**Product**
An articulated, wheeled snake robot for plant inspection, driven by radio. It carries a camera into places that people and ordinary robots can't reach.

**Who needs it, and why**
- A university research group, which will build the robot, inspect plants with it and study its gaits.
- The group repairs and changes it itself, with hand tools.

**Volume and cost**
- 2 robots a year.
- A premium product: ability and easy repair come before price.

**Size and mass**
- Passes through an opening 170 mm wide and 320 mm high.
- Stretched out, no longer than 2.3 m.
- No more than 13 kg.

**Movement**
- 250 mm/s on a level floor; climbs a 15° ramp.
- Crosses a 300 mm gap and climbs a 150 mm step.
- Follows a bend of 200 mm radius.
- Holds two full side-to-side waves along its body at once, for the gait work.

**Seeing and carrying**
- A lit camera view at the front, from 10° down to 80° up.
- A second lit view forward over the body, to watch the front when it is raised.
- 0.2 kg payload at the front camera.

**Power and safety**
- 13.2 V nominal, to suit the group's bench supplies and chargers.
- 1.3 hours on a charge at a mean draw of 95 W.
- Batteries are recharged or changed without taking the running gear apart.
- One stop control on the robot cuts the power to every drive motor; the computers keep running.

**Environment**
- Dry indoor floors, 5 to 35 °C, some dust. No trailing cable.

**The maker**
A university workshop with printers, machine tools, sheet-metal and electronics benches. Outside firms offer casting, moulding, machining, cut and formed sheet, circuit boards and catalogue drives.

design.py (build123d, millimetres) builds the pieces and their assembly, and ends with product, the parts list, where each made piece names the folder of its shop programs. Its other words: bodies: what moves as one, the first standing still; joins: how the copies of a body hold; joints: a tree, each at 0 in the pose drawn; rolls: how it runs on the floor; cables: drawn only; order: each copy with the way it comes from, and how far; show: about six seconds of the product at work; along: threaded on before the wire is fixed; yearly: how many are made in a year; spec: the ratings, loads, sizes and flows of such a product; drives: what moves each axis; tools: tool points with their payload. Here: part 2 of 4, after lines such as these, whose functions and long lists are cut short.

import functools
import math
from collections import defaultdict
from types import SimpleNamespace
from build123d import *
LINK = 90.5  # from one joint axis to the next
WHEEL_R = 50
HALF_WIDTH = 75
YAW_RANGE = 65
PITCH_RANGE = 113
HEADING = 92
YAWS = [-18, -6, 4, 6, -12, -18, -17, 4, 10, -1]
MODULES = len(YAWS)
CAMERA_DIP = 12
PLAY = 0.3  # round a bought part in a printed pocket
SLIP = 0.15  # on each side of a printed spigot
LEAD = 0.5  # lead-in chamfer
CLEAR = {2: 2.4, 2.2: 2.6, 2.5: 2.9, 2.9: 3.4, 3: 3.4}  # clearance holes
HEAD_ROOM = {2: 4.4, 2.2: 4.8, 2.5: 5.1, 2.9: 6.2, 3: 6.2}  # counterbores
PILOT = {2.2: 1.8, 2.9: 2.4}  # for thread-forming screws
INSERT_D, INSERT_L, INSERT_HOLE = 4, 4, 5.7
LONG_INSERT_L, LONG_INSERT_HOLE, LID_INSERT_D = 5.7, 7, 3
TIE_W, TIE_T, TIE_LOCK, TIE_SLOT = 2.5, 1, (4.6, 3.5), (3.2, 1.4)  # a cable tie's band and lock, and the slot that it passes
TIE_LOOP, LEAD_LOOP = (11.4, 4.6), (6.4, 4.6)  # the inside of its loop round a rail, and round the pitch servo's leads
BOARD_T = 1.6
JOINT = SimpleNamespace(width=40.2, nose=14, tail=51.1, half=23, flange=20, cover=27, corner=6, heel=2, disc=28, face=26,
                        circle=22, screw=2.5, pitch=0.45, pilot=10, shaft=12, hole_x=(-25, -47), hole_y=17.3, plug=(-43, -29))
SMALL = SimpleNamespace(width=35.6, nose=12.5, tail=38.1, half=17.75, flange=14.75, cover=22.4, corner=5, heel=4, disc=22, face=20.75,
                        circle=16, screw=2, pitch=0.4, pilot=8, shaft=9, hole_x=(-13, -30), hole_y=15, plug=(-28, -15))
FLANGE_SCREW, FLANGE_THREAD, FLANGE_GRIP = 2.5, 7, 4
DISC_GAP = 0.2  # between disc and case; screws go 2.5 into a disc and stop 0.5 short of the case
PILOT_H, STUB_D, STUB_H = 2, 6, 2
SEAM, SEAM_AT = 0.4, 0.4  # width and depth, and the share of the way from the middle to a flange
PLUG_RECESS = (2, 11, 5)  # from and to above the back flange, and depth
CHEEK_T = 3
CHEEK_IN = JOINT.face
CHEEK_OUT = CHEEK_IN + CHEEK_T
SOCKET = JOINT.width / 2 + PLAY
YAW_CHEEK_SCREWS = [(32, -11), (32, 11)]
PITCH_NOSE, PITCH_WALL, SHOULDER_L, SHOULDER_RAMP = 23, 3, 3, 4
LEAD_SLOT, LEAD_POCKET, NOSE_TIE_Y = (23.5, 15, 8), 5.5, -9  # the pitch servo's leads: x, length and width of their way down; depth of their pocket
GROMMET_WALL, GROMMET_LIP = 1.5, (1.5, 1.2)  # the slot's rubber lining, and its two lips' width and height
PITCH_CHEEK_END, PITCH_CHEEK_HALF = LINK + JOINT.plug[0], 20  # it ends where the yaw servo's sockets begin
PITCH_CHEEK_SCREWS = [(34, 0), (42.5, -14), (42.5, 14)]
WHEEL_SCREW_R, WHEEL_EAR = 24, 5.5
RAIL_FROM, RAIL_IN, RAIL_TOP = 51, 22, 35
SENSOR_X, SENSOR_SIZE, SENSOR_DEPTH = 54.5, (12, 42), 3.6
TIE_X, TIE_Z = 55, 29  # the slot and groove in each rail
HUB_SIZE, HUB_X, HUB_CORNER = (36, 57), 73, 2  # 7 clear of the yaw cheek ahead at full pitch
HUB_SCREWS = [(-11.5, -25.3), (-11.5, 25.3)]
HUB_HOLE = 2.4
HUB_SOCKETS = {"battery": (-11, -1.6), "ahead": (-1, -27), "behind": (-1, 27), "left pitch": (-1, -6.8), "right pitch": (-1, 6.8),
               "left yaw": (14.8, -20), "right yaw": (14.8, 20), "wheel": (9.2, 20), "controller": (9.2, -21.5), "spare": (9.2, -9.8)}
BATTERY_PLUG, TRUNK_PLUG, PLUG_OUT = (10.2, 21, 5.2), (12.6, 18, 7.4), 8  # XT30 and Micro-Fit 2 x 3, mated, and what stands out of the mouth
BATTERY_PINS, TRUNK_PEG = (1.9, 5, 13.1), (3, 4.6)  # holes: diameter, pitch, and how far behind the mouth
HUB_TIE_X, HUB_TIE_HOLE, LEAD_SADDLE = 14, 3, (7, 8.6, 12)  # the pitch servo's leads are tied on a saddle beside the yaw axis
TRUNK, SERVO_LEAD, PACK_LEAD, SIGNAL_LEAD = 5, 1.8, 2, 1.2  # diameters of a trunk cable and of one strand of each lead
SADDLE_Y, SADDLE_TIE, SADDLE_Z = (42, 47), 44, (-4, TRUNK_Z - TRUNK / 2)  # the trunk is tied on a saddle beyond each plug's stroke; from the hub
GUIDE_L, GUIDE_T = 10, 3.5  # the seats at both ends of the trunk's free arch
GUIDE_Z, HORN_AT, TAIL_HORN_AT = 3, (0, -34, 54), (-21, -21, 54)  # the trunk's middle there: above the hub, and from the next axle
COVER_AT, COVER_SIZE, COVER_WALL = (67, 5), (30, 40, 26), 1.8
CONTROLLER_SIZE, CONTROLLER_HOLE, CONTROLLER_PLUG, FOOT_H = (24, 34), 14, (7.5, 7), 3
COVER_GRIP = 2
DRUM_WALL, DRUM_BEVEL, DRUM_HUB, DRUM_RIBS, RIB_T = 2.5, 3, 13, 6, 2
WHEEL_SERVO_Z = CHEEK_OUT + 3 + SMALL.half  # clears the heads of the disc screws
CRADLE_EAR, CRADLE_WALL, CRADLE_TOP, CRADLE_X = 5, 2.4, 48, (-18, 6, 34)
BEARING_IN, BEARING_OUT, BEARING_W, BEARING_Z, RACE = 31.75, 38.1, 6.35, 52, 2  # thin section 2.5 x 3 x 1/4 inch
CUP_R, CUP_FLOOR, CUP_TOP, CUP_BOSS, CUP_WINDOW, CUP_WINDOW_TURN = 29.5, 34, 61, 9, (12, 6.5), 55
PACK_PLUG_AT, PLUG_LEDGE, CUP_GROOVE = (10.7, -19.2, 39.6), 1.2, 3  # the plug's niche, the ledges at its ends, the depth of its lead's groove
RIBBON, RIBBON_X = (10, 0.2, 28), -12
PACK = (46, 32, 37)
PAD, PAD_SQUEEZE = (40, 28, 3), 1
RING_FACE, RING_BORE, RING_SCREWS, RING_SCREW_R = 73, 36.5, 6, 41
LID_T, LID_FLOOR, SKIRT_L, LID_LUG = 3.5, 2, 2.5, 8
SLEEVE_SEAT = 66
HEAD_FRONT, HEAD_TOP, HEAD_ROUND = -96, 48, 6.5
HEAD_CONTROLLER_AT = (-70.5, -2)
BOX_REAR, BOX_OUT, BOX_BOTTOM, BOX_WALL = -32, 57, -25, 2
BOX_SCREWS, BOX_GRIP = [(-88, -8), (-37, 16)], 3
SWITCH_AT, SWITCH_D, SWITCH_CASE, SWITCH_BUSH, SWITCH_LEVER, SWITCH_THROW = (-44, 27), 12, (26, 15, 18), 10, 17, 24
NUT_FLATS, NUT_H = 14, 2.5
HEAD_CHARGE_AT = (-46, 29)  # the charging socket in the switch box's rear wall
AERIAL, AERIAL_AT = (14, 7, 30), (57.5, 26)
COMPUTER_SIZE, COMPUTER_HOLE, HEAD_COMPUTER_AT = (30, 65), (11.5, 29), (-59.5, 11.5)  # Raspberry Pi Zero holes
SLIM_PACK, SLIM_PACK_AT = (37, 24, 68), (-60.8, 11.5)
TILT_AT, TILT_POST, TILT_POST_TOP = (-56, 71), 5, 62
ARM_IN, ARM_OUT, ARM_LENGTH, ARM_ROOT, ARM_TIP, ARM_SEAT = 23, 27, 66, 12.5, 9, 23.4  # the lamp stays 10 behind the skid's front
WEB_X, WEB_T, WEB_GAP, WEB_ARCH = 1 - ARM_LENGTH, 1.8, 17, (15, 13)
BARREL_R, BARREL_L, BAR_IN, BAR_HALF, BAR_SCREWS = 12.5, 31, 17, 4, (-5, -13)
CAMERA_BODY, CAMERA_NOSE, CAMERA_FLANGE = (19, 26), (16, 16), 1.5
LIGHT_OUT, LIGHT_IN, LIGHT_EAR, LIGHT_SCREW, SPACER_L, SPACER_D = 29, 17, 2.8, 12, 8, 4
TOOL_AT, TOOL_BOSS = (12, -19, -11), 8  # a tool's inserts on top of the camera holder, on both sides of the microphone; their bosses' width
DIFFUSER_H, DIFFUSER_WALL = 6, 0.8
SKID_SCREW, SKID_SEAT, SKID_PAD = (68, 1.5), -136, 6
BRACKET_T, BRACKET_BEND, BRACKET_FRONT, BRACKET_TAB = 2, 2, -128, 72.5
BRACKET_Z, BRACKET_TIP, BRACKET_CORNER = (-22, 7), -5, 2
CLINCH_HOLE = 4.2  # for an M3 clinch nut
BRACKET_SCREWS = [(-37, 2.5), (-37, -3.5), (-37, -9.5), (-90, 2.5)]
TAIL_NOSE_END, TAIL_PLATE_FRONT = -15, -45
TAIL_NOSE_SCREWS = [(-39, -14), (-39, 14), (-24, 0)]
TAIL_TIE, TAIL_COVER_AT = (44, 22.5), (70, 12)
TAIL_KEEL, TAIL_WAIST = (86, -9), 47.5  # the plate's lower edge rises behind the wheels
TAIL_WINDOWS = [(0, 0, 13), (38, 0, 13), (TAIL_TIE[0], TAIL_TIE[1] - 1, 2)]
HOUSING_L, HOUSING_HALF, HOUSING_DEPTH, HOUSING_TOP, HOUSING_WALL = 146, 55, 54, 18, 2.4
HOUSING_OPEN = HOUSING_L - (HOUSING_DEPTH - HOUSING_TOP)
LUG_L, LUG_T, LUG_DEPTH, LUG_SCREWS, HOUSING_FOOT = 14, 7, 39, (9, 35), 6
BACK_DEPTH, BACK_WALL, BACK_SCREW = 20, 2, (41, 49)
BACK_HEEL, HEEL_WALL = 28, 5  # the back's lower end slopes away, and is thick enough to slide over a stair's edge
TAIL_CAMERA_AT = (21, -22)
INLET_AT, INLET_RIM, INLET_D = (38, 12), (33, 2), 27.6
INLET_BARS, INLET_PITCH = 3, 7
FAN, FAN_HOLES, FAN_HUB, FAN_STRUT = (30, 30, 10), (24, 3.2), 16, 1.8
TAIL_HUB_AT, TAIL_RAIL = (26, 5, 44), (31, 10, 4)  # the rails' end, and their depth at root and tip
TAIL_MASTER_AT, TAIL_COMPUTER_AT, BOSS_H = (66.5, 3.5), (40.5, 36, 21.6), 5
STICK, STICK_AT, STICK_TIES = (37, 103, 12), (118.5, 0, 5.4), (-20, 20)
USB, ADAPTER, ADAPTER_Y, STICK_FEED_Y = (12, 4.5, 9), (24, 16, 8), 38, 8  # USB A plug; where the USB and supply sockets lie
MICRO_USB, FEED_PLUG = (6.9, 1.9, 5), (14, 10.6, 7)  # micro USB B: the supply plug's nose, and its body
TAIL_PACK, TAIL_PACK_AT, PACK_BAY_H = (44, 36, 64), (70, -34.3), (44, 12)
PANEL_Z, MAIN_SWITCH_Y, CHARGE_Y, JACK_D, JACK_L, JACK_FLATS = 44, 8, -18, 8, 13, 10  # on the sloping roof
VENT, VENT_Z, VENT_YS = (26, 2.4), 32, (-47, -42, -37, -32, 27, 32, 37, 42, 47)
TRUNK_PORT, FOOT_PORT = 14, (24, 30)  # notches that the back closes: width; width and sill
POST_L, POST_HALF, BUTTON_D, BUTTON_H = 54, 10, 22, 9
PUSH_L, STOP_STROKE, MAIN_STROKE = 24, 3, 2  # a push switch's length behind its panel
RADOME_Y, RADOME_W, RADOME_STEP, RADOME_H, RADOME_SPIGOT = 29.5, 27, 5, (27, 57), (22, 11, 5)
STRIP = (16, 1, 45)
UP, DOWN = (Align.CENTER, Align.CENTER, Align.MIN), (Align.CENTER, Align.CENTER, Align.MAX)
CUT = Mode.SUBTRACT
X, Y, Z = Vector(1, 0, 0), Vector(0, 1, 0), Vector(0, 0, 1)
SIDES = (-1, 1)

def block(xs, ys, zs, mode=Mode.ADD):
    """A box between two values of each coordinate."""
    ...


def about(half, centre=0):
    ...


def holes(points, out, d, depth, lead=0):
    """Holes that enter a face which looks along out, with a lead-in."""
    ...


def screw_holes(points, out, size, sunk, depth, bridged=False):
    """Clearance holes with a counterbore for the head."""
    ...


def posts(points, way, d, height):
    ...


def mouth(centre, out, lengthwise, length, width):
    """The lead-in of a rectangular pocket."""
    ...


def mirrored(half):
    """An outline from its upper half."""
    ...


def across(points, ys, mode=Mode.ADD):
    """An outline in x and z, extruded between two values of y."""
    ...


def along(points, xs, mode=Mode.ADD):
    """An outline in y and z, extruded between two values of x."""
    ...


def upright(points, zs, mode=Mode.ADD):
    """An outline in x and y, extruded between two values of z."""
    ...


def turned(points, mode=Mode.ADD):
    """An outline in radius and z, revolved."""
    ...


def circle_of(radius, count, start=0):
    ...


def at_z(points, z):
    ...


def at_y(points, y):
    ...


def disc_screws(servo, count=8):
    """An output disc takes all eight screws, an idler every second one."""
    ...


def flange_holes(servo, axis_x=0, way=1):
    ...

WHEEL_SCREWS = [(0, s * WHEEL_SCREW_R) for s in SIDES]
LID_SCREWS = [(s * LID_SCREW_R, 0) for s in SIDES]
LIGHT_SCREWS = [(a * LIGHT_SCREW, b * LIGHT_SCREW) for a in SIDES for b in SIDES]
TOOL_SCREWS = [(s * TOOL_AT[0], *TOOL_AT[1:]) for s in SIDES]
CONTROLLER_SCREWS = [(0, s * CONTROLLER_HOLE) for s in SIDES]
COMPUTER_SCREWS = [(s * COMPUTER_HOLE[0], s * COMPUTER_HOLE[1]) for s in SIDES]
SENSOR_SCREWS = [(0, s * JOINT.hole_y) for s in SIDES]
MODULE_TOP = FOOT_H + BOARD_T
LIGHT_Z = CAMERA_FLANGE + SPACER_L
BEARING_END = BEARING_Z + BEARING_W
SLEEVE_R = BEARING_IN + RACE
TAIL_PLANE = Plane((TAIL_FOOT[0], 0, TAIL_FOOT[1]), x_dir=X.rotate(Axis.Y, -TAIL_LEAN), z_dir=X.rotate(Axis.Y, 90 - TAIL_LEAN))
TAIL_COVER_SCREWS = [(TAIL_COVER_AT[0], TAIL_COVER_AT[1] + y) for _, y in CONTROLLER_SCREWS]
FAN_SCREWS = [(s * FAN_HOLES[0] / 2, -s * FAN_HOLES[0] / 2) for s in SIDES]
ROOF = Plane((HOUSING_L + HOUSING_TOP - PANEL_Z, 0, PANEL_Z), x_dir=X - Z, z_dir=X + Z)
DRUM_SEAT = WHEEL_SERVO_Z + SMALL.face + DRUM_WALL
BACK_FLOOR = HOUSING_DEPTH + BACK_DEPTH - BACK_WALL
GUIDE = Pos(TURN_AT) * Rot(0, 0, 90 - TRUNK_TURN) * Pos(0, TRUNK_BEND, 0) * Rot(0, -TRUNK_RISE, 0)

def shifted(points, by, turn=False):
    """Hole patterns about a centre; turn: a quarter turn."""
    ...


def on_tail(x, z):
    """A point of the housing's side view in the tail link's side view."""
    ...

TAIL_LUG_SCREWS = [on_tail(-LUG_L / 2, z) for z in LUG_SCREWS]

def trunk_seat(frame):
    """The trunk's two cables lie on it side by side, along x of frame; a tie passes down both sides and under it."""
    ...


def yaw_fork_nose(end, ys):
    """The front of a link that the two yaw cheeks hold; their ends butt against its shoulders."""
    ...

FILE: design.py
def skid_bracket():
    """Lies on a side box; its front tab is bent outward."""
    low, high = BRACKET_Z
    outer = BRACKET_BEND + BRACKET_T
    with BuildPart() as bracket:
        with BuildSketch(Plane.XY.offset(low)):
            Polygon((BOX_REAR, BOX_OUT), (BOX_REAR, BOX_OUT + BRACKET_T), (BRACKET_FRONT + BRACKET_T, BOX_OUT + BRACKET_T),
                    (BRACKET_FRONT + BRACKET_T, BRACKET_TAB), (BRACKET_FRONT, BRACKET_TAB), (BRACKET_FRONT, BOX_OUT), align=None)
            fillet(vertices().sort_by_distance((BRACKET_FRONT, BOX_OUT))[0], outer)
            fillet(vertices().sort_by_distance((BRACKET_FRONT + BRACKET_T, BOX_OUT + BRACKET_T))[0], BRACKET_BEND)
        extrude(amount=high - low)
        across([(BRACKET_FRONT, BRACKET_TIP), (BRACKET_FRONT + 2 * outer, BRACKET_TIP), (HEAD_FRONT, low), (BRACKET_FRONT, low)], (BOX_OUT, BRACKET_TAB), CUT)
        fillet(bracket.edges().filter_by(Axis.Y).group_by(Axis.X)[-1] + bracket.edges().filter_by(Axis.X).group_by(Axis.Y)[-1], BRACKET_CORNER)
        holes(at_y(BRACKET_SCREWS, BOX_OUT), -Y, CLEAR[2.2], BRACKET_T)
        holes(at_y(BOX_SCREWS[:1], BOX_OUT), -Y, HEAD_ROOM[2.9], BRACKET_T)  # the box comes off with its bracket
        holes([(BRACKET_FRONT, *SKID_SCREW)], -X, CLINCH_HOLE, BRACKET_T)
    return bracket.part


def make_right_bracket():
    return skid_bracket()


def make_left_bracket():
    with BuildPart() as bracket:
        add(mirror(skid_bracket(), Plane.XZ, mode=Mode.PRIVATE))
    return bracket.part


def make_camera_arm():
    with BuildPart() as arm:
        with BuildSketch(Plane.XY.offset(ARM_IN)):
            Polygon(*mirrored([(ARM_ROOT, ARM_ROOT - 4), (ARM_ROOT - 4, ARM_ROOT), (-ARM_ROOT, ARM_ROOT), (-ARM_LENGTH, ARM_TIP)]), align=None)
        extrude(amount=ARM_OUT - ARM_IN)
        posts([(0, 0, SMALL.face)], Z, SMALL.disc + 1, ARM_IN - SMALL.face)
        holes([(0, 0, SMALL.face)], -Z, SMALL.pilot + 0.2, PILOT_H + PLAY, LEAD)
        screw_holes(at_z(disc_screws(SMALL), ARM_OUT), Z, SMALL.screw, ARM_OUT - ARM_SEAT, ARM_OUT - SMALL.face)
        screw_holes([(WEB_X - z, 0, ARM_OUT) for z in BAR_SCREWS], Z, 2.2, 2, ARM_OUT - ARM_IN)
    return arm.part


def make_camera_holder():
    """Two arched webs and the barrel that the camera sits in; z is the line of sight."""
    with BuildPart() as holder:
        for z, arch in zip((0, -WEB_GAP), WEB_ARCH):
            with BuildSketch(Plane.XY.offset(z)):
                with BuildLine():
                    for s in SIDES:
                        ThreePointArc((-ARM_IN, s * ARM_TIP), (0, s * arch), (ARM_IN, s * ARM_TIP))
                        Line((s * ARM_IN, -ARM_TIP), (s * ARM_IN, ARM_TIP))
                make_face()
            extrude(amount=-WEB_T)
        turned([(0, 0), (BARREL_R, 0), (BARREL_R, 5 - BARREL_L), (BARREL_R - 1.5, 2 - BARREL_L), (BARREL_R - 4, -BARREL_L), (0, -BARREL_L)])
        for s in SIDES:
            block((s * BAR_IN, s * ARM_IN), about(BAR_HALF), (0, -WEB_GAP - WEB_T))
            block(about(TOOL_BOSS / 2, s * TOOL_AT[0]), (TOOL_AT[1], -BAR_HALF), (0, -WEB_GAP - WEB_T))
            holes([(s * ARM_IN, 0, z) for z in BAR_SCREWS], s * X, PILOT[2.2], ARM_IN - BAR_IN)
        holes(TOOL_SCREWS, -Y, INSERT_D, INSERT_HOLE)
        posts(at_z(LIGHT_SCREWS, 0), -Z, 2 * LIGHT_EAR, 7)
        holes(at_z(LIGHT_SCREWS, 0), Z, PILOT[2.2], 7)
        holes([(0, 0, 0)], Z, CAMERA_BODY[0] + 2 * PLAY, CAMERA_BODY[1] + PLAY, LEAD)
        holes([(0, 0, 0)], Z, 9, BARREL_L)
        holes([(0, -BARREL_R, -WEB_GAP + 5)], -Y, 2.5, 4)  # for the microphone
    return holder.part


def light_outline(bore):
    with BuildSketch() as shape:
        Circle(LIGHT_OUT / 2)
        for turn in (45, -45):
            SlotCenterToCenter(2 * math.hypot(LIGHT_SCREW, LIGHT_SCREW), 2 * LIGHT_EAR, rotation=turn)
        Circle(bore / 2, mode=CUT)
        with Locations(*LIGHT_SCREWS):
            Circle(HUB_HOLE / 2, mode=CUT)
    return shape.sketch


def make_light_board():
    with BuildPart() as board:
        extrude(light_outline(LIGHT_IN), amount=BOARD_T)
    return board.part


def make_diffuser():
    """A milky ring over the lamps, open toward the board."""
    inner, outer, wall = LIGHT_IN / 2, LIGHT_OUT / 2, DIFFUSER_WALL
    with BuildPart() as ring:
        turned([(inner, 0), (inner + wall, 0), (inner + wall, DIFFUSER_H - 1.2), (outer - wall, DIFFUSER_H - 1.2), (outer - wall, 0), (outer, 0),
                (outer, DIFFUSER_H - LEAD), (outer - LEAD, DIFFUSER_H), (inner + LEAD, DIFFUSER_H), (inner, DIFFUSER_H - LEAD)])
    return ring.part


# ================================================================ tail
def make_tail_nose():
    """From the last yaw fork to the tail's two plates."""
    with BuildPart() as nose:
        yaw_fork_nose(LINK + TAIL_NOSE_END, about(CHEEK_IN))
        for s in SIDES:
            holes(at_y(shifted(TAIL_NOSE_SCREWS, (LINK, 0)), s * CHEEK_IN), s * Y, INSERT_D, INSERT_HOLE)
        holes([(LINK + TAIL_NOSE_SCREWS[0][0], CHEEK_IN, 0)], Y, 18, 2 * CHEEK_IN)
        # a horn holds the last stretch of the trunk off the left tyre
        (x, y, z), side = TAIL_HORN_AT, SOCKET + PITCH_WALL
        top = z - TRUNK / 2
        along([(y - TRUNK, side), (y + TRUNK + top - side, side), (y + TRUNK, top), (y - TRUNK, top)], about(GUIDE_L / 2, LINK + x))
        trunk_seat(Pos(LINK + x, y, z))
    return nose.part


def make_tail_plate():
    """Carries a wheel servo, and the housing on its sloping end."""
    ear = WHEEL_SCREW_R + WHEEL_EAR
    with BuildPart() as plate:
        with BuildSketch():
            Polygon((TAIL_PLATE_FRONT, -PITCH_CHEEK_HALF), (-WHEEL_EAR, -ear), (WHEEL_EAR, -ear), TAIL_KEEL,
                    on_tail(-LUG_L, LUG_DEPTH + CHEEK_T), on_tail(0, HOUSING_DEPTH + CHEEK_T), on_tail(0, 0), (TAIL_WAIST, ear), (-WHEEL_EAR, ear),
                    (TAIL_PLATE_FRONT, PITCH_CHEEK_HALF), align=None)
            fillet(vertices(), 4)
            for x, z, radius in TAIL_WINDOWS:
                with Locations((x, z)):
                    Circle(radius, mode=CUT)
        extrude(amount=CHEEK_T)
        holes(at_z(TAIL_NOSE_SCREWS + TAIL_LUG_SCREWS, CHEEK_T), Z, CLEAR[3], CHEEK_T)
        holes(at_z(WHEEL_SCREWS, CHEEK_T), Z, 3, CHEEK_T)
        holes(at_z(TAIL_COVER_SCREWS, CHEEK_T), Z, 2, CHEEK_T)
    return plate.part


def tail_seats():
    """The pack stands in a bay of its own beside the air inlet; the stick computer lies on four feet at the top, under the vents."""
    wall, inner = HOUSING_WALL, HOUSING_HALF - HOUSING_WALL
    for screws, top, size in ((shifted(CONTROLLER_SCREWS, TAIL_MASTER_AT), wall + BOSS_H, 2.2), (shifted(FAN_SCREWS, INLET_AT), wall + BOSS_H, 2.9),
                              (shifted([(-x, -y) for x, y in COMPUTER_SCREWS], TAIL_COMPUTER_AT, True), TAIL_COMPUTER_AT[2], 2.2)):
        posts(at_z(screws, wall), Z, 6.4, top - wall)
        holes(at_z(screws, top), Z, PILOT[size], BOSS_H + 1.4, PLAY)
    posts(at_z(shifted(LIGHT_SCREWS, TAIL_CAMERA_AT), wall), Z, 2 * LIGHT_EAR, BOSS_H)
    holes(at_z(shifted(LIGHT_SCREWS, TAIL_CAMERA_AT), 0), -Z, PILOT[2.2], wall + BOSS_H)
    # the hub's rails, and the trunk's saddle under its port
    (x, y, z), (end, root, tip) = TAIL_HUB_AT, TAIL_RAIL
    for s in SIDES:
        across([(HOUSING_FOOT, z), (end, z), (end, z - tip), (HOUSING_FOOT, z - root)], sorted((y + s * RAIL_IN, y + s * CHEEK_OUT)))
    holes(at_z(shifted(HUB_SCREWS, (x, y)), z), Z, PILOT[2.2], 6, PLAY)
    port, (low, sill) = x + HUB_SOCKETS["behind"][0], (z + v for v in SADDLE_Z)
    block(about(TRUNK_PEG[0], port), about(HUB_SOCKETS["behind"][1] - TRUNK_PEG[1] + TRUNK_PEG[0], y), (z - TRUNK_PEG[0], z), CUT)
    block(about(TRUNK, port), (y + SADDLE_Y[0], inner), (low, sill))
    block(about(TRUNK_PORT / 2, port), (inner, HOUSING_HALF), (sill, HOUSING_DEPTH), CUT)
    # the pack's bay
    (x, y), (high, low) = TAIL_PACK_AT, PACK_BAY_H
    start, end = about(TAIL_PACK[0] / 2 + PLAY + RIB_T, x)
    across([(start, wall), (start, high), (end - high + low, high), (end, low), (end, wall)], (-inner, y + TAIL_PACK[1] / 2 + PLAY + RIB_T))
    block(about(TAIL_PACK[0] / 2 + PLAY, x), (-inner, y + TAIL_PACK[1] / 2 + PLAY), (wall, high), CUT)
    mouth((x, y + LEAD / 2, high), Z, X, TAIL_PACK[0] + 2 * PLAY, TAIL_PACK[1] + 2 * PLAY - LEAD)
    # the stick computer's feet and the pad under its bus adapter, with tunnels for their ties
    x, _, z = STICK_AT
    for y in STICK_TIES:
        for s in SIDES:
            xs = (x + s * STICK[0] / 2, x + s * (STICK[0] / 2 - BOSS_H))
            block(xs, about(BOSS_H, y), (wall, z))
            block(xs, about(TIE_SLOT[0] / 2, y), (wall, wall + TIE_SLOT[1]), CUT)
    pad, ys = x - STICK[0] / 2 - ADAPTER[0] / 2, about(ADAPTER[1] / 2, ADAPTER_Y)
    block(about(BOSS_H, pad), ys, (wall, z + (STICK[2] - ADAPTER[2]) / 2))
    block(about(TIE_SLOT[0] / 2, pad), ys, (wall, wall + TIE_SLOT[1]), CUT)


def make_tail_housing():
    wall, inner = HOUSING_WALL, HOUSING_HALF - HOUSING_WALL
    slant = wall * math.sqrt(2)
    with BuildPart() as housing:
        across([(0, 0), (HOUSING_L, 0), (HOUSING_L, HOUSING_TOP), (HOUSING_OPEN, HOUSING_DEPTH), (0, HOUSING_DEPTH)], about(HOUSING_HALF))
        chamfer(housing.edges().group_by(Axis.Z)[0].filter_by(Axis.X), 1.5)
        across([(HOUSING_FOOT, wall), (HOUSING_L - wall, wall), (HOUSING_L - wall, HOUSING_TOP + wall - slant), (HOUSING_OPEN - slant, HOUSING_DEPTH),
                (HOUSING_FOOT, HOUSING_DEPTH)], about(inner), CUT)
        # the stop button's post is a channel that keeps its nut from turning
        block((HOUSING_L, HOUSING_L + POST_L), about(POST_HALF), (0, HOUSING_TOP + 1))
        block((HOUSING_L, HOUSING_L + POST_L - wall), about(NUT_FLATS / 2 + 0.2), (1.2, HOUSING_TOP + 1), CUT)
        holes([(HOUSING_L + POST_L, 0, HOUSING_TOP / 2 + LEAD)], X, SWITCH_D + PLAY, wall)
        holes([(HOUSING_L, 0, HOUSING_TOP / 2 + LEAD)], X, 6, wall)
        for s in SIDES:
            block((HOUSING_L - wall, HOUSING_L), about(RADOME_SPIGOT[0] / 2 + SLIP, s * RADOME_Y), about(RADOME_SPIGOT[1] / 2 + SLIP, HOUSING_TOP / 2), CUT)
            across([(-LUG_L, 0), (0, 0), (0, HOUSING_DEPTH), (-LUG_L, LUG_DEPTH)], sorted((s * (CHEEK_IN - LUG_T), s * CHEEK_IN)))
            holes([(-LUG_L / 2, s * CHEEK_IN, z) for z in LUG_SCREWS], s * Y, INSERT_D, INSERT_HOLE)
            x, y = BACK_SCREW
            boss = [(y - 4.5, HOUSING_DEPTH), (y - 4.5, HOUSING_DEPTH - 9), (inner, HOUSING_DEPTH - 18), (inner, HOUSING_DEPTH)]
            along([(s * u, z) for u, z in boss], about(5, x))
            holes([(x, s * y, HOUSING_DEPTH)], Z, INSERT_D, LONG_INSERT_HOLE)
        posts([(*INLET_AT, wall)], Z, FAN[0] + 1, BOSS_H)  # the fan's duct
        tail_seats()
        holes([(*TAIL_CAMERA_AT, 0)], -Z, CAMERA_BODY[0] + 2 * PLAY, wall, LEAD)
        holes([(*INLET_AT, 0)], -Z, INLET_D, wall + BOSS_H, LEAD)
        # port for the tail's servo and controller leads; main switch, charging socket and vents in the roof
        block((0, HOUSING_FOOT), about(FOOT_PORT[0] / 2), (FOOT_PORT[1], HOUSING_DEPTH), CUT)
        for y, d in ((MAIN_SWITCH_Y, SWITCH_D), (CHARGE_Y, JACK_D)):
            holes([ROOF.from_local_coords((0, y, LEAD))], ROOF.z_dir, d + PLAY, wall + 2 * LEAD)
        with Locations(ROOF), Locations(*[((PANEL_Z - VENT_Z) * math.sqrt(2), y) for y in VENT_YS]):
            Box(*VENT, 3 * wall, mode=CUT)
    return housing.part


def make_tail_back():
    """Closes the housing and keeps the pack in its bay; nothing is wired to it."""
    wall, top, inner = BACK_WALL, HOUSING_DEPTH + BACK_DEPTH, HOUSING_HALF - BACK_WALL
    slant, heel = wall * math.sqrt(2), HEEL_WALL * math.hypot(BACK_HEEL, BACK_DEPTH) / BACK_DEPTH
    with BuildPart() as back:
        across([(0, HOUSING_DEPTH), (HOUSING_OPEN, HOUSING_DEPTH), (HOUSING_OPEN - BACK_DEPTH, top), (BACK_HEEL, top), (0, HOUSING_DEPTH + 1)], about(HOUSING_HALF))
        chamfer(back.edges().group_by(Axis.Z)[-1].filter_by(Axis.X), 1.5)
        across([(heel, HOUSING_DEPTH), (HOUSING_OPEN - slant, HOUSING_DEPTH), (HOUSING_OPEN - BACK_DEPTH + wall - slant, BACK_FLOOR),
                (BACK_HEEL + HEEL_WALL, BACK_FLOOR)], about(inner), CUT)
        block(about(PAD[0] / 2, TAIL_PACK_AT[0]), about(PAD[1] / 2, TAIL_PACK_AT[1]), (HOUSING_WALL + TAIL_PACK[2] + PAD[2] - PAD_SQUEEZE, BACK_FLOOR))
        screws = [(BACK_SCREW[0], s * BACK_SCREW[1]) for s in SIDES]
        posts(at_z(screws, HOUSING_DEPTH), Z, 10.4, BACK_DEPTH - wall)
        screw_holes(at_z(screws, top), Z, 3, BACK_DEPTH - BOX_GRIP, BACK_DEPTH, True)
    return back.part


def make_inlet_ring():
    """The round rim beside the tail's lamp; its bars keep fingers out of the fan."""
    (rim, height), spigot = INLET_RIM, INLET_D / 2 - SLIP
    bore = spigot - 1.4
    with BuildPart() as ring:
        turned([(bore, height), (rim / 2 - LEAD, height), (rim / 2, height - LEAD), (rim / 2, 0), (spigot, 0), (spigot, -height), (bore, -height)])
        for k in range(INLET_BARS):
            y = (k - (INLET_BARS - 1) / 2) * INLET_PITCH
            block(about(math.sqrt(spigot ** 2 - y ** 2)), about(0.7, y), (0, height))
    return ring.part


def make_radome():
    """A white cap over one of the tail's two aerials; its head is wider on the button's side."""
    width, depth, length = RADOME_SPIGOT
    with BuildPart() as radome:
        across([(-RADOME_W / 2, 0), (RADOME_W / 2, 0), (RADOME_W / 2, RADOME_H[0]), (RADOME_W / 2 + RADOME_STEP, RADOME_H[0]),
                (RADOME_W / 2 + RADOME_STEP, RADOME_H[1]), (-RADOME_W / 2, RADOME_H[1])], about(HOUSING_TOP / 2))
        chamfer(radome.edges().group_by(Axis.Z)[-1], 1.5)
        block(about(width / 2), about(depth / 2), (-length, 0))
        chamfer(radome.edges().group_by(Axis.Z)[0], LEAD)
        block(about(width / 2 - BOX_WALL), about(depth / 2 - BOX_WALL), (-length, RADOME_H[1] - BOX_WALL), CUT)
    return radome.part


def servo_case(servo):
    half, corner, heel = servo.width / 2, servo.corner, servo.heel
    with BuildPart() as case:
        shape = lambda less: mirrored([(servo.nose - less, half - corner), (servo.nose - corner, half - less), (heel - servo.tail, half - less), (less - servo.tail, half - heel)])
        upright(shape(0), about(servo.flange))
        for s in SIDES:  # the seams between the case's three shells
            seam = about(SEAM / 2, s * servo.flange * SEAM_AT)
            upright(shape(0), seam, CUT)
            upright(shape(SEAM), seam)
        block((-servo.tail, -servo.disc / 4), about(servo.cover / 2), about(servo.half))
        Cylinder(servo.disc / 2, 2 * servo.half)
        for s in SIDES:
            holes(at_z(flange_holes(servo), s * servo.flange), s * Z, FLANGE_SCREW, FLANGE_THREAD)
            block(servo.plug, (s * half, s * (half - PLUG_RECESS[2])), (PLUG_RECESS[0] - servo.flange, PLUG_RECESS[1] - servo.flange), CUT)
        holes([(0, 0, servo.half)], Z, servo.shaft + 0.06, 10)
        posts([(0, 0, -servo.half)], -Z, STUB_D, STUB_H)
    return case.part


def servo_disc(servo, idler):
    """The output disc on its shaft, or the idler disc that runs on the stub at the case's back."""
    back = servo.half + DISC_GAP
    with BuildPart() as disc:
        turned([(0, back), (servo.disc / 2, back), (servo.disc / 2, servo.face), (servo.pilot / 2, servo.face), (servo.pilot / 2, servo.face + PILOT_H - PLAY),
                (servo.pilot / 2 - PLAY, servo.face + PILOT_H), (0, servo.face + PILOT_H)])
        if idler:
            holes([(0, 0, back)], -Z, STUB_D + 0.06, STUB_H)
        else:
            posts([(0, 0, back)], -Z, servo.shaft, 10)
        holes(at_z(circle_of(servo.circle / 2, 8), servo.face), Z, servo.screw, servo.face - back)
    return disc.part


def make_joint_servo():
    return servo_case(JOINT)


def make_joint_output():
    return servo_disc(JOINT, False)


def make_joint_idler():
    return servo_disc(JOINT, True)


def make_small_servo():
    return servo_case(SMALL)


def make_small_output():
    return servo_disc(SMALL, False)


def make_small_idler():
    return servo_disc(SMALL, True)


def race(inner, outer, groove):
    """A ring of the wheel bearing; groove is the inner and outer radius of the balls' band, and the mode that adds or cuts it."""
    low, high = BEARING_Z, BEARING_END
    with BuildPart() as ring:
        turned([(inner, low), (outer, low), (outer, high), (inner, high)])
        turned([(groove[0], low + RACE), (groove[1], low + RACE), (groove[1], high - RACE), (groove[0], high - RACE)], groove[2])
    return ring.part


def make_bearing_inner():
    return race(BEARING_IN, SLEEVE_R + 0.2, (SLEEVE_R, BEARING_OUT - RACE + 0.6, Mode.ADD))


def make_bearing_outer():
    return race(BEARING_OUT - RACE - 0.2, BEARING_OUT, (SLEEVE_R, BEARING_OUT - RACE + 0.63, CUT))


def rounded_box(size, radius):
    with BuildPart() as box:
        Box(*size, align=UP)
        chamfer(box.edges().filter_by(Axis.Z), radius)
    return box.part


def make_pack():
    return rounded_box(PACK, 1.5)


def make_slim_pack():
    return rounded_box(SLIM_PACK, 1.5)


def make_tail_pack():
    return rounded_box(TAIL_PACK, 1.5)


def make_stick_computer():
    width, height, depth = USB
    edge = -STICK[0] / 2
    with BuildPart() as stick:
        add(rounded_box(STICK, 2))
        block((edge, edge + depth), about(width / 2 + 0.05, ADAPTER_Y), about(height / 2 + 0.05, STICK[2] / 2), CUT)
        block((edge, edge + MICRO_USB[2]), about(MICRO_USB[0] / 2, STICK_FEED_Y), about(MICRO_USB[1] / 2, STICK[2] / 2), CUT)  # for its supply
    return stick.part


def make_supply_plug():
    """From the mouth of the socket that it is plugged into."""
    width, height, depth = MICRO_USB
    with BuildPart() as plug:
        block((-FEED_PLUG[0], 0), about(FEED_PLUG[1] / 2), about(FEED_PLUG[2] / 2))
        fillet(plug.edges().filter_by(Axis.X), 1.5)
        block((0, depth), about(width / 2), about(height / 2))
    return plug.part


def make_bus_adapter():
    """From the mouth of the socket that it is plugged into."""
    width, height, depth = USB
    with BuildPart() as adapter:
        block((-ADAPTER[0], 0), about(ADAPTER[1] / 2), about(ADAPTER[2] / 2))
        block((0, depth - LEAD), about(width / 2), about(height / 2))
    return adapter.part


def make_fan():
    """It draws air in at z = 0."""
    with BuildPart() as fan:
        add(rounded_box(FAN, 1.5))
        holes([(0, 0, 0)], -Z, INLET_D, FAN[2])
        with Locations((0, 0, FAN[2])):
            Cylinder(FAN_HUB / 2, FAN_STRUT, align=DOWN)
            Cylinder(1.5, FAN[2] - 2, align=DOWN)
            with PolarLocations((FAN_HUB + INLET_D) / 4, 3):
                Box((FAN[0] - FAN_HUB) / 2, 3, FAN_STRUT, align=DOWN)
            with GridLocations(FAN_HOLES[0], FAN_HOLES[0], 2, 2):
                Cylinder(FAN_HOLES[1] / 2, FAN[2], align=DOWN, mode=CUT)
    return fan.part


def make_fan_rotor():
    low, high, tip = LEAD, FAN[2] - FAN_STRUT - PLAY, INLET_D / 2 - 1
    with BuildPart() as rotor:
        posts([(0, 0, low)], Z, FAN_HUB, high - low)
        with Locations((0, 0, (low + high) / 2)), PolarLocations(tip - 3, 7):
            Box(6, 8, 0.7, rotation=(40, 0, 0))
        holes([(0, 0, high)], Z, 3.06, high - 1.9)
    return rotor.part


def make_charge_socket():
    with BuildPart() as jack:
        turned([(0, -JACK_L), (3.25, -JACK_L), (3.25, -8), (JACK_D / 2, -8), (JACK_D / 2, 0), (5, 0), (5, 2), (2.85, 2), (2.85, -7), (1, -7), (1, 1), (0, 1)])
    return jack.part


def make_pull_ribbon():
    """Stuck to the pack's side; its free end lies folded over the pack, under the lid."""
    width, thickness, length = RIBBON
    with BuildPart() as ribbon:
        along([(0, 0), (length, 0), (length, thickness), (-thickness, thickness), (-thickness, -length), (0, -length)], about(width / 2))
    return ribbon.part


def make_aerial():
    return rounded_box(AERIAL, 1)


def make_strip_aerial():
    return rounded_box(STRIP, 0.2)


def make_battery_plug():
    """It lies on z = 0, with the socket's mouth at the origin and the wires toward +y."""
    width, length, height = BATTERY_PLUG
    with BuildPart() as plug:
        block(about(width / 2), (PLUG_OUT - length, PLUG_OUT), (0, height))
        chamfer(plug.edges().filter_by(Axis.Y).group_by(Axis.X)[-1], 1.5)  # the key
    return plug.part


def make_trunk_plug():
    width, length, height = TRUNK_PLUG
    with BuildPart() as plug:
        block(about(width / 2), (PLUG_OUT - length, 0), (0, height))
        block(about(TRUNK), (0, PLUG_OUT), (PLAY, height - PLAY))
        block(about(1.5), (-3, PLUG_OUT - 1), (height - PLAY, height + 1.4))  # the latch
    return plug.part


def module_board(size, screws):
    """A bought board on its two feet."""
    block(about(size[0] / 2), about(size[1] / 2), (FOOT_H, MODULE_TOP))
    posts(at_z(screws, 0), Z, 5, FOOT_H)
    holes(at_z(screws, MODULE_TOP), Z, CLEAR[2.2], MODULE_TOP)


def make_controller():
    with BuildPart() as board:
        module_board(CONTROLLER_SIZE, CONTROLLER_SCREWS)
        block(about(5, -3), about(5), (MODULE_TOP, MODULE_TOP + 1.5))
        for s in SIDES:
            block(about(2.5, CONTROLLER_PLUG[0]), (s * 11, s * CONTROLLER_SIZE[1] / 2), (MODULE_TOP, CONTROLLER_PLUG[1] + 2))
    return board.part

def make_image_computer():
    with BuildPart() as board:
        module_board(COMPUTER_SIZE, COMPUTER_SCREWS)
        block(about(6), about(6), (MODULE_TOP, MODULE_TOP + 1.5))
        block(about(9), (12, 24), (MODULE_TOP, MODULE_TOP + 2))  # its sockets
        block(about(9), (-24, -20), (MODULE_TOP, MODULE_TOP + 2))
    return board.part


def make_floor_sensor():
    """A range sensor between two proximity sensors."""
    with BuildPart() as sensor:
        Box(*SENSOR_SIZE, BOARD_T, align=UP)
        with Locations(*[(0, y, BOARD_T) for y in (-10, 0, 10)]):
            Box(4, 5, 1.8, align=UP)
        holes(at_z(SENSOR_SCREWS, BOARD_T), Z, CLEAR[2.2], BOARD_T)
    return sensor.part


def make_camera():
    with BuildPart() as camera:
        extrude(light_outline(CAMERA_NOSE[0] - 2), amount=CAMERA_FLANGE)
        body, nose, front = CAMERA_BODY[0] / 2, CAMERA_NOSE[0] / 2, CAMERA_NOSE[1]
        turned([(0, -CAMERA_BODY[1]), (body, -CAMERA_BODY[1]), (body, 0), (nose, 0), (nose, front), (nose - 1.5, front), (nose - 2.5, front - 1), (0, front - 1)])
    return camera.part


def make_spacer():
    with BuildPart() as spacer:
        Cylinder(SPACER_D / 2, SPACER_L, align=UP)
        holes([(0, 0, SPACER_L)], Z, HUB_HOLE, SPACER_L)
    return spacer.part


SWITCH_PIVOT, SWITCH_TAGS = SWITCH_BUSH - 3, (8, 3)  # the solder tags: from the middle, and length


def make_switch():
    with BuildPart() as switch:
        Box(*SWITCH_CASE, align=DOWN)
        Cylinder(SWITCH_D / 2, SWITCH_BUSH, align=UP)
        holes([(0, 0, SWITCH_BUSH)], Z, 8.1, 7.05)
        for s in SIDES:
            block(about(0.4, s * SWITCH_TAGS[0]), about(2), (-SWITCH_CASE[2] - SWITCH_TAGS[1], -SWITCH_CASE[2]))
    return switch.part


def make_switch_lever():
    with BuildPart() as lever:
        Sphere(4)
        Cylinder(2, SWITCH_LEVER, align=UP)
    return lever.part


def make_switch_cap():
    with BuildPart() as cap:
        turned([(1.97, 8), (3.3, 8), (4, SWITCH_LEVER + 2), (3, SWITCH_LEVER + 3), (0, SWITCH_LEVER + 3), (0, SWITCH_LEVER), (1.97, SWITCH_LEVER)])
    return cap.part


def panel_nut(d, flats):
    with BuildPart() as nut:
        with BuildSketch():
            RegularPolygon(flats / 2, 6, major_radius=False)
            Circle(d / 2, mode=CUT)
        extrude(amount=NUT_H)
    return nut.part


def make_push_switch():
    with BuildPart() as switch:
        turned([(0, -PUSH_L), (5, -PUSH_L), (5, -10), (SWITCH_D / 2, -10), (SWITCH_D / 2, 0), (8, 0), (8, 2), (3.03, 2), (3.03, -8), (0, -8)])
    return switch.part


def make_main_button():
    with BuildPart() as button:
        turned([(0, MAIN_STROKE - 8), (3, MAIN_STROKE - 8), (3, 2 + MAIN_STROKE), (3 - LEAD, 2 + MAIN_STROKE + LEAD), (0, 2 + MAIN_STROKE + LEAD)])
    return button.part


def make_stop_button():
    radius = BUTTON_D / 2
    with BuildPart() as button:
        with BuildSketch(Plane.XZ):
            with BuildLine():
                Polyline((0, 5 + BUTTON_H), (0, -5), (3, -5), (3, 5), (radius, 5), (radius, BUTTON_H))
                RadiusArc((radius, BUTTON_H), (0, 5 + BUTTON_H), -1.4 * radius)
            make_face()
        revolve(axis=Axis.Z)
    return button.part


def socket_screw(d, length, head, height, key, button=False):
    with BuildPart() as screw:
        crown = [(head / 2, 0.25), (head / 2 - 0.25, 0.66), (head / 2 - 0.85, 1.25), (key * 0.6, height)] if button else [(head / 2, height * 0.9), (head / 2 - height * 0.08, height)]
        turned([(0, -length), (d * 0.38, -length), (d / 2, d * 0.12 - length), (d / 2, 0), (head / 2, 0), *crown, (0, height)])
        with BuildSketch(Plane.XY.offset(height)):
            RegularPolygon(key / 2, 6, major_radius=False)
        extrude(amount=-height * 0.55, mode=CUT)
    return screw.part


def cap_screw(d, length):
    """ISO 4762."""
    head, key = {2: (3.8, 1.5), 2.5: (4.5, 2), 3: (5.5, 2.5)}[d]
    return socket_screw(d, length, head, d, key)


def button_screw(length):
    """ISO 7380, M3."""
    return socket_screw(3, length, 5.7, 1.65, 2, True)


def collar_screw(length, collar, thickness, height):
    """M2.5 button head on a flange or a captive washer."""
    with BuildPart() as screw:
        add(socket_screw(FLANGE_SCREW, length, 4.7, height, 1.5, True))
        turned([(FLANGE_SCREW / 2, 0), (collar / 2, 0), (collar / 2, thickness), (FLANGE_SCREW / 2, thickness)])
    return screw.part


def tapping_screw(d, length):
    head, height = {2.2: (4.2, 1.83), 2.9: (5.5, 2.41)}[d]
    with BuildPart() as screw:
        turned([(0, -length), (d * 0.1, -length), (d / 2, d * 0.8 - length), (d / 2, 0), (head / 2, 0), (head / 2, height * 0.58), (head / 3, height), (0, height)])
        for size in ((d, d / 4), (d / 4, d)):
            block(about(size[0] / 2), about(size[1] / 2), (height / 2, height), CUT)
    return screw.part


def heat_set_insert(thread, d, length):
    with BuildPart() as insert:
        turned([(thread / 2, 0), (d / 2, 0), (d / 2, -length), (thread / 2, -length)])
    return insert.part


def cable_tie(length, height):
    """Its loop lies in y and z, from the origin's corner."""
    with BuildPart() as tie:
        block(about(TIE_W / 2), (-TIE_T, length + TIE_T), (-TIE_T, height + TIE_T))
        fillet(tie.edges().filter_by(Axis.X), TIE_T)
        block(about(TIE_W / 2), (0, length), (0, height), CUT)
        block(about(TIE_LOCK[0] / 2), (length, length + TIE_LOCK[1]), (height - TIE_LOCK[0], height))
    return tie.part


def make_grommet():
    """Oval; it lines the slot of a cheek that lies on z = 0. Its slit is left out"""
    (_, length, width), (lip, thickness) = LEAD_SLOT, GROMMET_LIP
    with BuildPart() as grommet:
        for z, height, over in ((-thickness, thickness, lip), (0, CHEEK_T, 0), (CHEEK_T, thickness, lip)):
            with BuildSketch(Plane.XY.offset(z)):
                SlotOverall(length + 2 * over, width + 2 * over)
                SlotOverall(length - 2 * GROMMET_WALL, width - 2 * GROMMET_WALL, mode=CUT)
            extrude(amount=height)
        ends = grommet.edges().group_by(Axis.Z)
        fillet(ends[0] + ends[-1], 0.8)
    return grommet.part


def make_clinch_nut():
    with BuildPart() as nut:
        turned([(1.5, -0.9), (2.1, -0.9), (2.1, 0), (3.15, 0), (3.15, 1.5), (1.5, 1.5)])
    return nut.part


HEAD = Pos(0, 0, WHEEL_R) * Rot(0, 0, HEADING)
FORKS, AXLES = [], []  # frames on each yaw axis and each axle, as the link behind it lies
for yaw in YAWS:
    FORKS.append((AXLES[-1] * Pos(LINK, 0, 0) if AXLES else HEAD) * Rot(0, 0, yaw))
    AXLES.append(FORKS[-1] * Pos(LINK, 0, 0))
TAIL = AXLES[-1]
HOUSING = TAIL * Location(TAIL_PLANE)
TILT = HEAD * Pos(TILT_AT[0], 0, TILT_AT[1]) * Rot(0, -CAMERA_DIP, 0)
SIGHT = TILT * Location(Plane((WEB_X, 0, 0), x_dir=Y, z_dir=-X))
TAIL_SIGHT = HOUSING * Pos(*TAIL_CAMERA_AT) * Rot(180, 0, 0)
FLIP = Rot(180, 0, 0)
MIDDLE = MODULES // 2  # the axle that the joints are counted out from

PLACES, BODIES = defaultdict(list), {f"axle {MIDDLE}": []}
JOINS, JOINTS, DRIVES, CABLES, WHEELS, TIES = [], [], [], [], [], []


def outboard(side):
    """Turns a piece's z toward the right (1) or the left (-1)."""
    return Rot(-90 * side, 0, 0)


def point(frame, at=(0, 0, 0)):
    return [round(v, 3) for v in (frame * Pos(*at)).position]


def heading(frame, way):
    way = Vector(way).normalized()
    return [round(v, 6) for v in (frame * Pos(way)).position - frame.position]


def place(piece, body, *spots):
    first = len(PLACES[piece]) + 1
    PLACES[piece] += spots
    copies = [f"{piece}-{first + k}" for k in range(len(spots))]
    BODIES.setdefault(body, []).extend(copies)
    return copies


def put(copies, frame, way=Z, travel=40):
    return {"put": copies, "from": heading(frame, way), "travel": travel}


def led(copies, frame, *moves):
    """Brought in by several straight moves, given from its place outward."""
    return {"put": copies, "path": [[round(v * Vector(m).length, 3) for v in heading(frame, m)] for m in moves]}


def fit(piece, body, frame, way=Z, travel=40):
    return put(place(piece, body, frame), frame, way, travel)


def drive_in(piece, body, frame, points, out=Z, travel=20):
    """Screws, inserts or spacers whose axes point along out."""
    return put(place(piece, body, *[frame * Location(Plane(p, z_dir=out)) for p in points]), frame, out, travel)


def group(name, steps, frame, way=Z, travel=60):
    return [{"group": name, "steps": steps}, put([f"@{name}"], frame, way, travel)]


def joined(step, other, how):
    """Joins each copy of a step to the first copy of another."""
    JOINS.extend([copy, other["put"][0], how] for copy in step["put"])
    return step


def inserts(host, body, frame, points, out, piece="Insert"):
    return joined(drive_in(piece, body, frame, points, out, 8), host, "press")


def hinge(name, on, moves, frame, axis, limits=None, **more):
    JOINTS.append({"name": name, "type": "hinge", "on": on, "moves": moves, "at": point(frame), "axis": heading(frame, axis), **({"range": limits} if limits else {}), **more})


def servo(kind, joint, holder, driven, frame, way, travel, angle=0):
    """A servo's case and output go in as one; its ratings are those at 13.2 V, and the lasting torque is a fifth of the stall."""
    copies = place(f"{kind} servo", holder, frame) + place(f"{kind} output", driven, frame * Rot(0, 0, angle))
    rated, peak, speed = {"Joint": (1.8, 9.1, 295), "Small": (0.55, 2.75, 360)}[kind]
    DRIVES.append({"joint": joint, "by": copies, "rated": rated, "peak": peak, "speed": speed, "brake": False})
    return put(copies, frame, way, travel)


def fork_body(n):
    return "tail" if n == MODULES else f"fork {n}"


def axle_body(n):
    return "head" if n == 0 else "tail" if n == MODULES else f"axle {n}"


def yaw_servo_steps(n, host, frame, way):
    """The yaw servo and the floor sensor of the link behind axle n; frame lies on the servo's axis."""
    body, sensor = axle_body(n), frame * Pos(SENSOR_X - LINK, 0, SENSOR_DEPTH - CHEEK_OUT) * FLIP
    screws = at_z(flange_holes(JOINT), -JOINT.flange - FLANGE_GRIP)
    return [inserts(host, body, frame, screws, -Z, "Limiter"), servo("Joint", f"yaw {n + 1}", body, fork_body(n + 1), frame, way, 65, YAWS[n]),
            drive_in("Servo screw", body, frame, screws, -Z),
            fit("Joint idler", fork_body(n + 1), FORKS[n] * FLIP, travel=15),
            fit("Floor sensor", body, sensor, travel=15),
            drive_in("Board screw", body, sensor, at_z(SENSOR_SCREWS, BOARD_T))]


def cheek_steps(piece, body, frame, screws, count):
    """A cheek on a servo's disc and on its link; z of frame points outward from the centre plane."""
    return [fit(piece, body, frame * Pos(0, 0, CHEEK_IN), travel=20),
            drive_in("Disc screw", body, frame, at_z(disc_screws(JOINT, count), CHEEK_OUT)),
            drive_in("Cheek screw", body, frame, at_z(screws, CHEEK_OUT))]


def fork_steps(piece, body, link, frames, screws, way):
    """One cheek on the output disc, the link against it, then the cheek on the idler."""
    driven, idle = (cheek_steps(piece, body, frame, screws, count) for frame, count in zip(frames, (8, 4)))
    return [*driven[:2], *group(f"{body} link", link, frames[0], way), driven[2], *idle]


def yaw_joint_steps(n):
    """Yaw joint n, and the link from it to axle n."""
    body, frame = fork_body(n), FORKS[n - 1]
    nose = fit("Tail nose" if n == MODULES else "Pitch frame", body, frame)
    link = [nose, *[inserts(nose, body, frame, at_z(YAW_CHEEK_SCREWS, s * CHEEK_IN), s * Z, "Long insert") for s in SIDES]]
    if n == MODULES:
        link += [inserts(nose, body, TAIL, at_y(TAIL_NOSE_SCREWS, s * CHEEK_IN), s * Y) for s in SIDES]
    else:
        axis, screws = AXLES[n - 1] * outboard(1), at_z(flange_holes(JOINT), JOINT.flange + FLANGE_GRIP)
        link += [inserts(nose, body, axis, screws, Z, "Limiter"), servo("Joint", f"pitch {n}", body, axle_body(n), axis, -Z, 55),
                 drive_in("Servo screw", body, axis, screws), fit("Joint idler", axle_body(n), axis * FLIP, travel=15)]
        TIES.append(tie_step(body, frame * Pos(PITCH_NOSE + TIE_SLOT[1], NOSE_TIE_Y, -LEAD_LOOP[1] / 2) * Rot(0, 0, -90), nose["put"][0], "Lead tie"))
    limits = [-YAW_RANGE - YAWS[n - 1], YAW_RANGE - YAWS[n - 1]]
    hinge(f"yaw {n}", *((axle_body(n - 1), body, frame, Z) if n > MIDDLE else (body, axle_body(n - 1), frame, -Z)), limits)
    cheek, *rest = fork_steps("Yaw cheek", body, link, (frame, frame * FLIP), YAW_CHEEK_SCREWS, X)
    if n == MODULES:
        return [cheek, *rest]
    return [*group(f"{body} cheek", [cheek, fit("Grommet", body, frame * Pos(LEAD_SLOT[0], 0, CHEEK_IN), travel=10)], frame, travel=20), *rest]


def pitch_joint_steps(n):
    """Pitch joint n, and the link from it to the next yaw joint. A positive angle lifts the nearer end of the robot."""
    body, frame = axle_body(n), AXLES[n - 1]
    nose = fit("Yaw frame", body, frame)
    link = [nose, *[inserts(nose, body, frame, at_y(PITCH_CHEEK_SCREWS, s * CHEEK_IN), s * Y) for s in SIDES],
            *yaw_servo_steps(n, nose, frame * Pos(LINK, 0, 0), Z)]
    TIES.extend(tie_step(body, frame * Pos(TIE_X, s * RAIL_IN, TIE_Z) * Rot(0, 0, 90 - s * 90), nose["put"][0]) for s in SIDES)
    hinge(f"pitch {n}", *((fork_body(n), body, frame, -Y) if n > MIDDLE else (body, fork_body(n), frame, Y)), [-PITCH_RANGE, PITCH_RANGE])
    return fork_steps("Pitch cheek", body, link, (frame * outboard(1), frame * outboard(-1)), PITCH_CHEEK_SCREWS, X)


def socket_frame(hub, name):
    """The mouth of a socket that lies flat on a hub, with y pointing out of it."""
    x, y = HUB_SOCKETS[name]
    return hub * Pos(x, y, BOARD_T) * Rot(0, 0, 180 * (y < 0))


def hub_steps(n, host, saddles):
    """The hub behind axle n, and the ties that hold the trunk on the saddles and the guide of its host."""
    body, frame = axle_body(n), HUBS[n]
    board = fit("Hub board", body, frame)
    plug = lambda piece, *sockets: joined(put(place(piece, body, *[socket_frame(frame, s) for s in sockets]), frame), board, "solder")
    ties = [tie_step(body, frame * Pos(HUB_SOCKETS["behind"][0] - TRUNK, s * SADDLE_TIE, SADDLE_Z[0]) * Rot(0, 0, -90), host, "Trunk tie") for s in saddles]
    if n < MODULES:
        ties.append(guide_tie(body, frame * GUIDE * Rot(0, 0, 180), host))
    if n < MODULES - 1:
        saddle = fit("Lead saddle", body, frame * Pos(HUB_TIE_X, 0, BOARD_T))
        ties += [saddle, joined(tie_step(body, frame * Pos(HUB_TIE_X, -LEAD_LOOP[1] / 2, 0), board["put"][0], "Saddle tie"), saddle, "tie")]
    return [*group(f"{body} hub", [board, plug("Battery plug", "battery"), plug("Trunk plug", "ahead", "behind")], frame, travel=70),
            drive_in("Board screw", body, frame, at_z(HUB_SCREWS, BOARD_T)), *ties]


def controller_frame(n):
    x, z = TAIL_COVER_AT if n == MODULES else COVER_AT
    return AXLES[n - 1] * Pos(x, -CHEEK_OUT, z) * outboard(-1)


def controller_steps(n):
    body, frame = axle_body(n), controller_frame(n)
    return [fit("Controller", body, frame), fit("Controller cover", body, frame),
            drive_in("Plate screw" if n == MODULES else "Cover screw", body, frame, at_z(CONTROLLER_SCREWS, MODULE_TOP + COVER_GRIP), travel=40)]


def wheel_name(n, side):
    return f"{'right' if side > 0 else 'left'} wheel {n}"


def tyre_step(wheel, frame, rim):
    tyre = joined(fit("Tyre", wheel, frame), rim, "glue")
    WHEELS.append([wheel, tyre["put"][0]])
    return tyre


def drive_wheel_steps(n, side):
    body, wheel, frame = axle_body(n), wheel_name(n, side), AXLES[n - 1] * outboard(side)
    cradle, screws = fit("Cradle", body, frame), at_z(flange_holes(SMALL, way=-1), WHEEL_SERVO_Z - SMALL.flange - FLANGE_GRIP)
    motor = [cradle, inserts(cradle, body, frame, screws, -Z, "Limiter"), servo("Small", wheel, body, wheel, frame * Pos(0, 0, WHEEL_SERVO_Z) * Rot(0, 0, 180), Z, 30),
             drive_in("Servo screw", body, frame, screws, -Z)]
    drum = fit("Drive drum", wheel, frame)
    hinge(wheel, body, wheel, frame * Pos(0, 0, WHEEL_SERVO_Z + SMALL.flange), -side * Z)
    return [*group(f"{wheel} motor", motor, frame, travel=30), drive_in("Cheek screw", body, frame, at_z(WHEEL_SCREWS, CHEEK_OUT + CRADLE_EAR), travel=50),
            *group(f"{wheel} drum", [drum, tyre_step(wheel, frame, drum)], frame, travel=45),
            drive_in("Drum screw", wheel, frame, at_z(disc_screws(SMALL), DRUM_SEAT))]


def battery_wheel_steps(n):
    body, wheel, frame = axle_body(n), wheel_name(n, -1), AXLES[n - 1] * outboard(-1)
    cup, ring, sleeve, lid = fit("Battery cup", body, frame), fit("Free ring", wheel, frame), fit("Clamp sleeve", body, frame), fit("Battery lid", body, frame)
    rim = [ring, tyre_step(wheel, frame, ring), put(place("Bearing inner", body, frame) + place("Bearing outer", wheel, frame), frame),
           fit("Retainer", wheel, frame), drive_in("Ring screw", wheel, frame, at_z(circle_of(RING_SCREW_R, RING_SCREWS), RING_FACE))]
    nuts = inserts(sleeve, body, frame, at_z(LID_SCREWS, HALF_WIDTH - LID_T), Z, "Lid insert")
    pad = joined(fit("Foam pad", body, frame * Pos(0, 0, HALF_WIDTH - LID_FLOOR - PAD[2]), -Z), lid, "glue")
    pack = fit("Pack", body, frame * Pos(0, 0, CUP_FLOOR))
    ribbon = joined(fit("Pull ribbon", body, frame * Pos(RIBBON_X, PACK[1] / 2, CUP_FLOOR + PACK[2]) * Rot(0, 0, 180)), pack, "glue")
    spot = frame * Pos(PACK_PLUG_AT) * Rot(90, 0, 0) * Pos(0, BATTERY_PLUG[1] - PLUG_OUT, -BATTERY_PLUG[2] / 2)
    plug = led(place("Pack plug", body, spot), frame, (0, PACK[1] / 2, 0), (0, 0, 45))
    TIES.append(guide_tie(body, AXLES[n - 1] * Pos(HORN_AT), cup["put"][0]))
    hinge(wheel, body, wheel, frame * Pos(0, 0, BEARING_Z + BEARING_W / 2), Z)
    return [cup, *group(f"{wheel} rim", rim, frame, travel=40), *group(f"{wheel} sleeve", [sleeve, nuts], frame, travel=25),
            drive_in("Cup screw", body, frame, at_z(WHEEL_SCREWS, SLEEVE_SEAT), travel=55), plug, *group(f"{wheel} pack", [pack, ribbon], frame, travel=50),
            *group(f"{wheel} lid", [lid, pad], frame, travel=20), drive_in("Lid screw", body, frame, at_z(LID_SCREWS, HALF_WIDTH - LID_FLOOR))]


def tie_step(body, frame, host, piece="Cable tie"):
    copies = place(piece, body, frame)
    JOINS.append([copies[0], host, "tie"])
    return {"put": copies, "in_place": "tied"}


def guide_tie(body, frame, host):
    """Round the trunk and its seat; the lock lies toward +y of frame."""
    return tie_step(body, frame * Pos(0, -TRUNK, -TRUNK / 2 - GUIDE_T), host, "Guide tie")


def camera_steps(body, frame):
    """A camera and its ring light; four screws draw both against the face that frame lies on."""
    board = fit("Light board", body, frame * Pos(0, 0, LIGHT_Z))
    diffuser = joined(fit("Diffuser", body, frame * Pos(0, 0, LIGHT_Z + BOARD_T)), board, "glue")
    return [fit("Camera", body, frame), drive_in("Spacer", body, frame, at_z(LIGHT_SCREWS, CAMERA_FLANGE)), board, diffuser,
            drive_in("Light screw", body, frame, at_z(LIGHT_SCREWS, LIGHT_Z + BOARD_T), travel=30)]


def module_steps(piece, body, frame, screws):
    return [fit(piece, body, frame, travel=80), drive_in("Ring screw", body, frame, at_z(screws, MODULE_TOP))]


TILT_SERVO = HEAD * Location(Plane((TILT_AT[0], 0, TILT_AT[1]), x_dir=Z, z_dir=Y))
HEAD_CONTROLLER = HEAD * Pos(*HEAD_CONTROLLER_AT, -JOINT.flange) * Rot(0, 0, 90)
HEAD_COMPUTER = HEAD * Pos(HEAD_COMPUTER_AT[0], -CHEEK_OUT, HEAD_COMPUTER_AT[1]) * outboard(-1)
SWITCH = HEAD * Location(Plane((HEAD_FRONT + BOX_WALL, *SWITCH_AT), x_dir=-Z, z_dir=-X))
BUTTON = HOUSING * Location(Plane((HOUSING_L + POST_L, 0, HOUSING_TOP / 2 + LEAD), x_dir=Z, z_dir=X))
TAIL_MASTER = HOUSING * Pos(*TAIL_MASTER_AT, HOUSING_WALL + BOSS_H)  # 21.5 clear of the stick computer's sockets
TAIL_COMPUTER = HOUSING * Pos(TAIL_COMPUTER_AT) * Rot(0, 0, 90)
MAIN_SWITCH = HOUSING * Location(ROOF) * Pos(0, MAIN_SWITCH_Y, 0)
CHARGE = HOUSING * Location(ROOF) * Pos(0, CHARGE_Y, 0)
HEAD_CHARGE = HEAD * Location(Plane((BOX_REAR, *HEAD_CHARGE_AT), x_dir=Y, z_dir=X))
HUBS = [HEAD * Pos(HUB_X - LINK, 0, RAIL_TOP), *[axle * Pos(HUB_X, 0, RAIL_TOP) for axle in AXLES[:-1]], HOUSING * Pos(TAIL_HUB_AT)]


def toggle_steps():
    """The head's switch, put through its box's wall from inside."""
    pivot = SWITCH * Pos(0, 0, SWITCH_PIVOT)
    lever = pivot * Rot(0, SWITCH_THROW / 2, 0)
    switch = place("Switch", "head", SWITCH) + place("Switch lever", "switch lever", lever)
    hinge("switch", "head", "switch lever", pivot, Y, [-SWITCH_THROW, 0], holds_by=switch)
    return [led(switch, SWITCH, (0, 0, -26), (0, -40, 0)), fit("Panel nut", "head", SWITCH * Pos(0, 0, BOX_WALL)),
            joined(fit("Switch cap", "switch lever", lever), {"put": switch[1:]}, "press")]


def button_step(kind, frame, stroke):
    """A latching button of the tail, put through its wall from outside."""
    name = kind.lower()
    copies = place(f"{kind} switch", "tail", frame) + place(f"{kind} button", f"{name} button", frame)
    JOINTS.append({"name": name, "type": "slide", "on": "tail", "moves": f"{name} button", "at": point(frame), "axis": heading(frame, -Z), "range": [0, stroke], "holds_by": copies})
    return put(copies, frame)


def charge_steps(body, frame, wall):
    """A charging socket, put through its wall from outside."""
    return [fit("Charge socket", body, frame), fit("Socket nut", body, frame * Pos(0, 0, -wall - NUT_H), -Z, 12)]
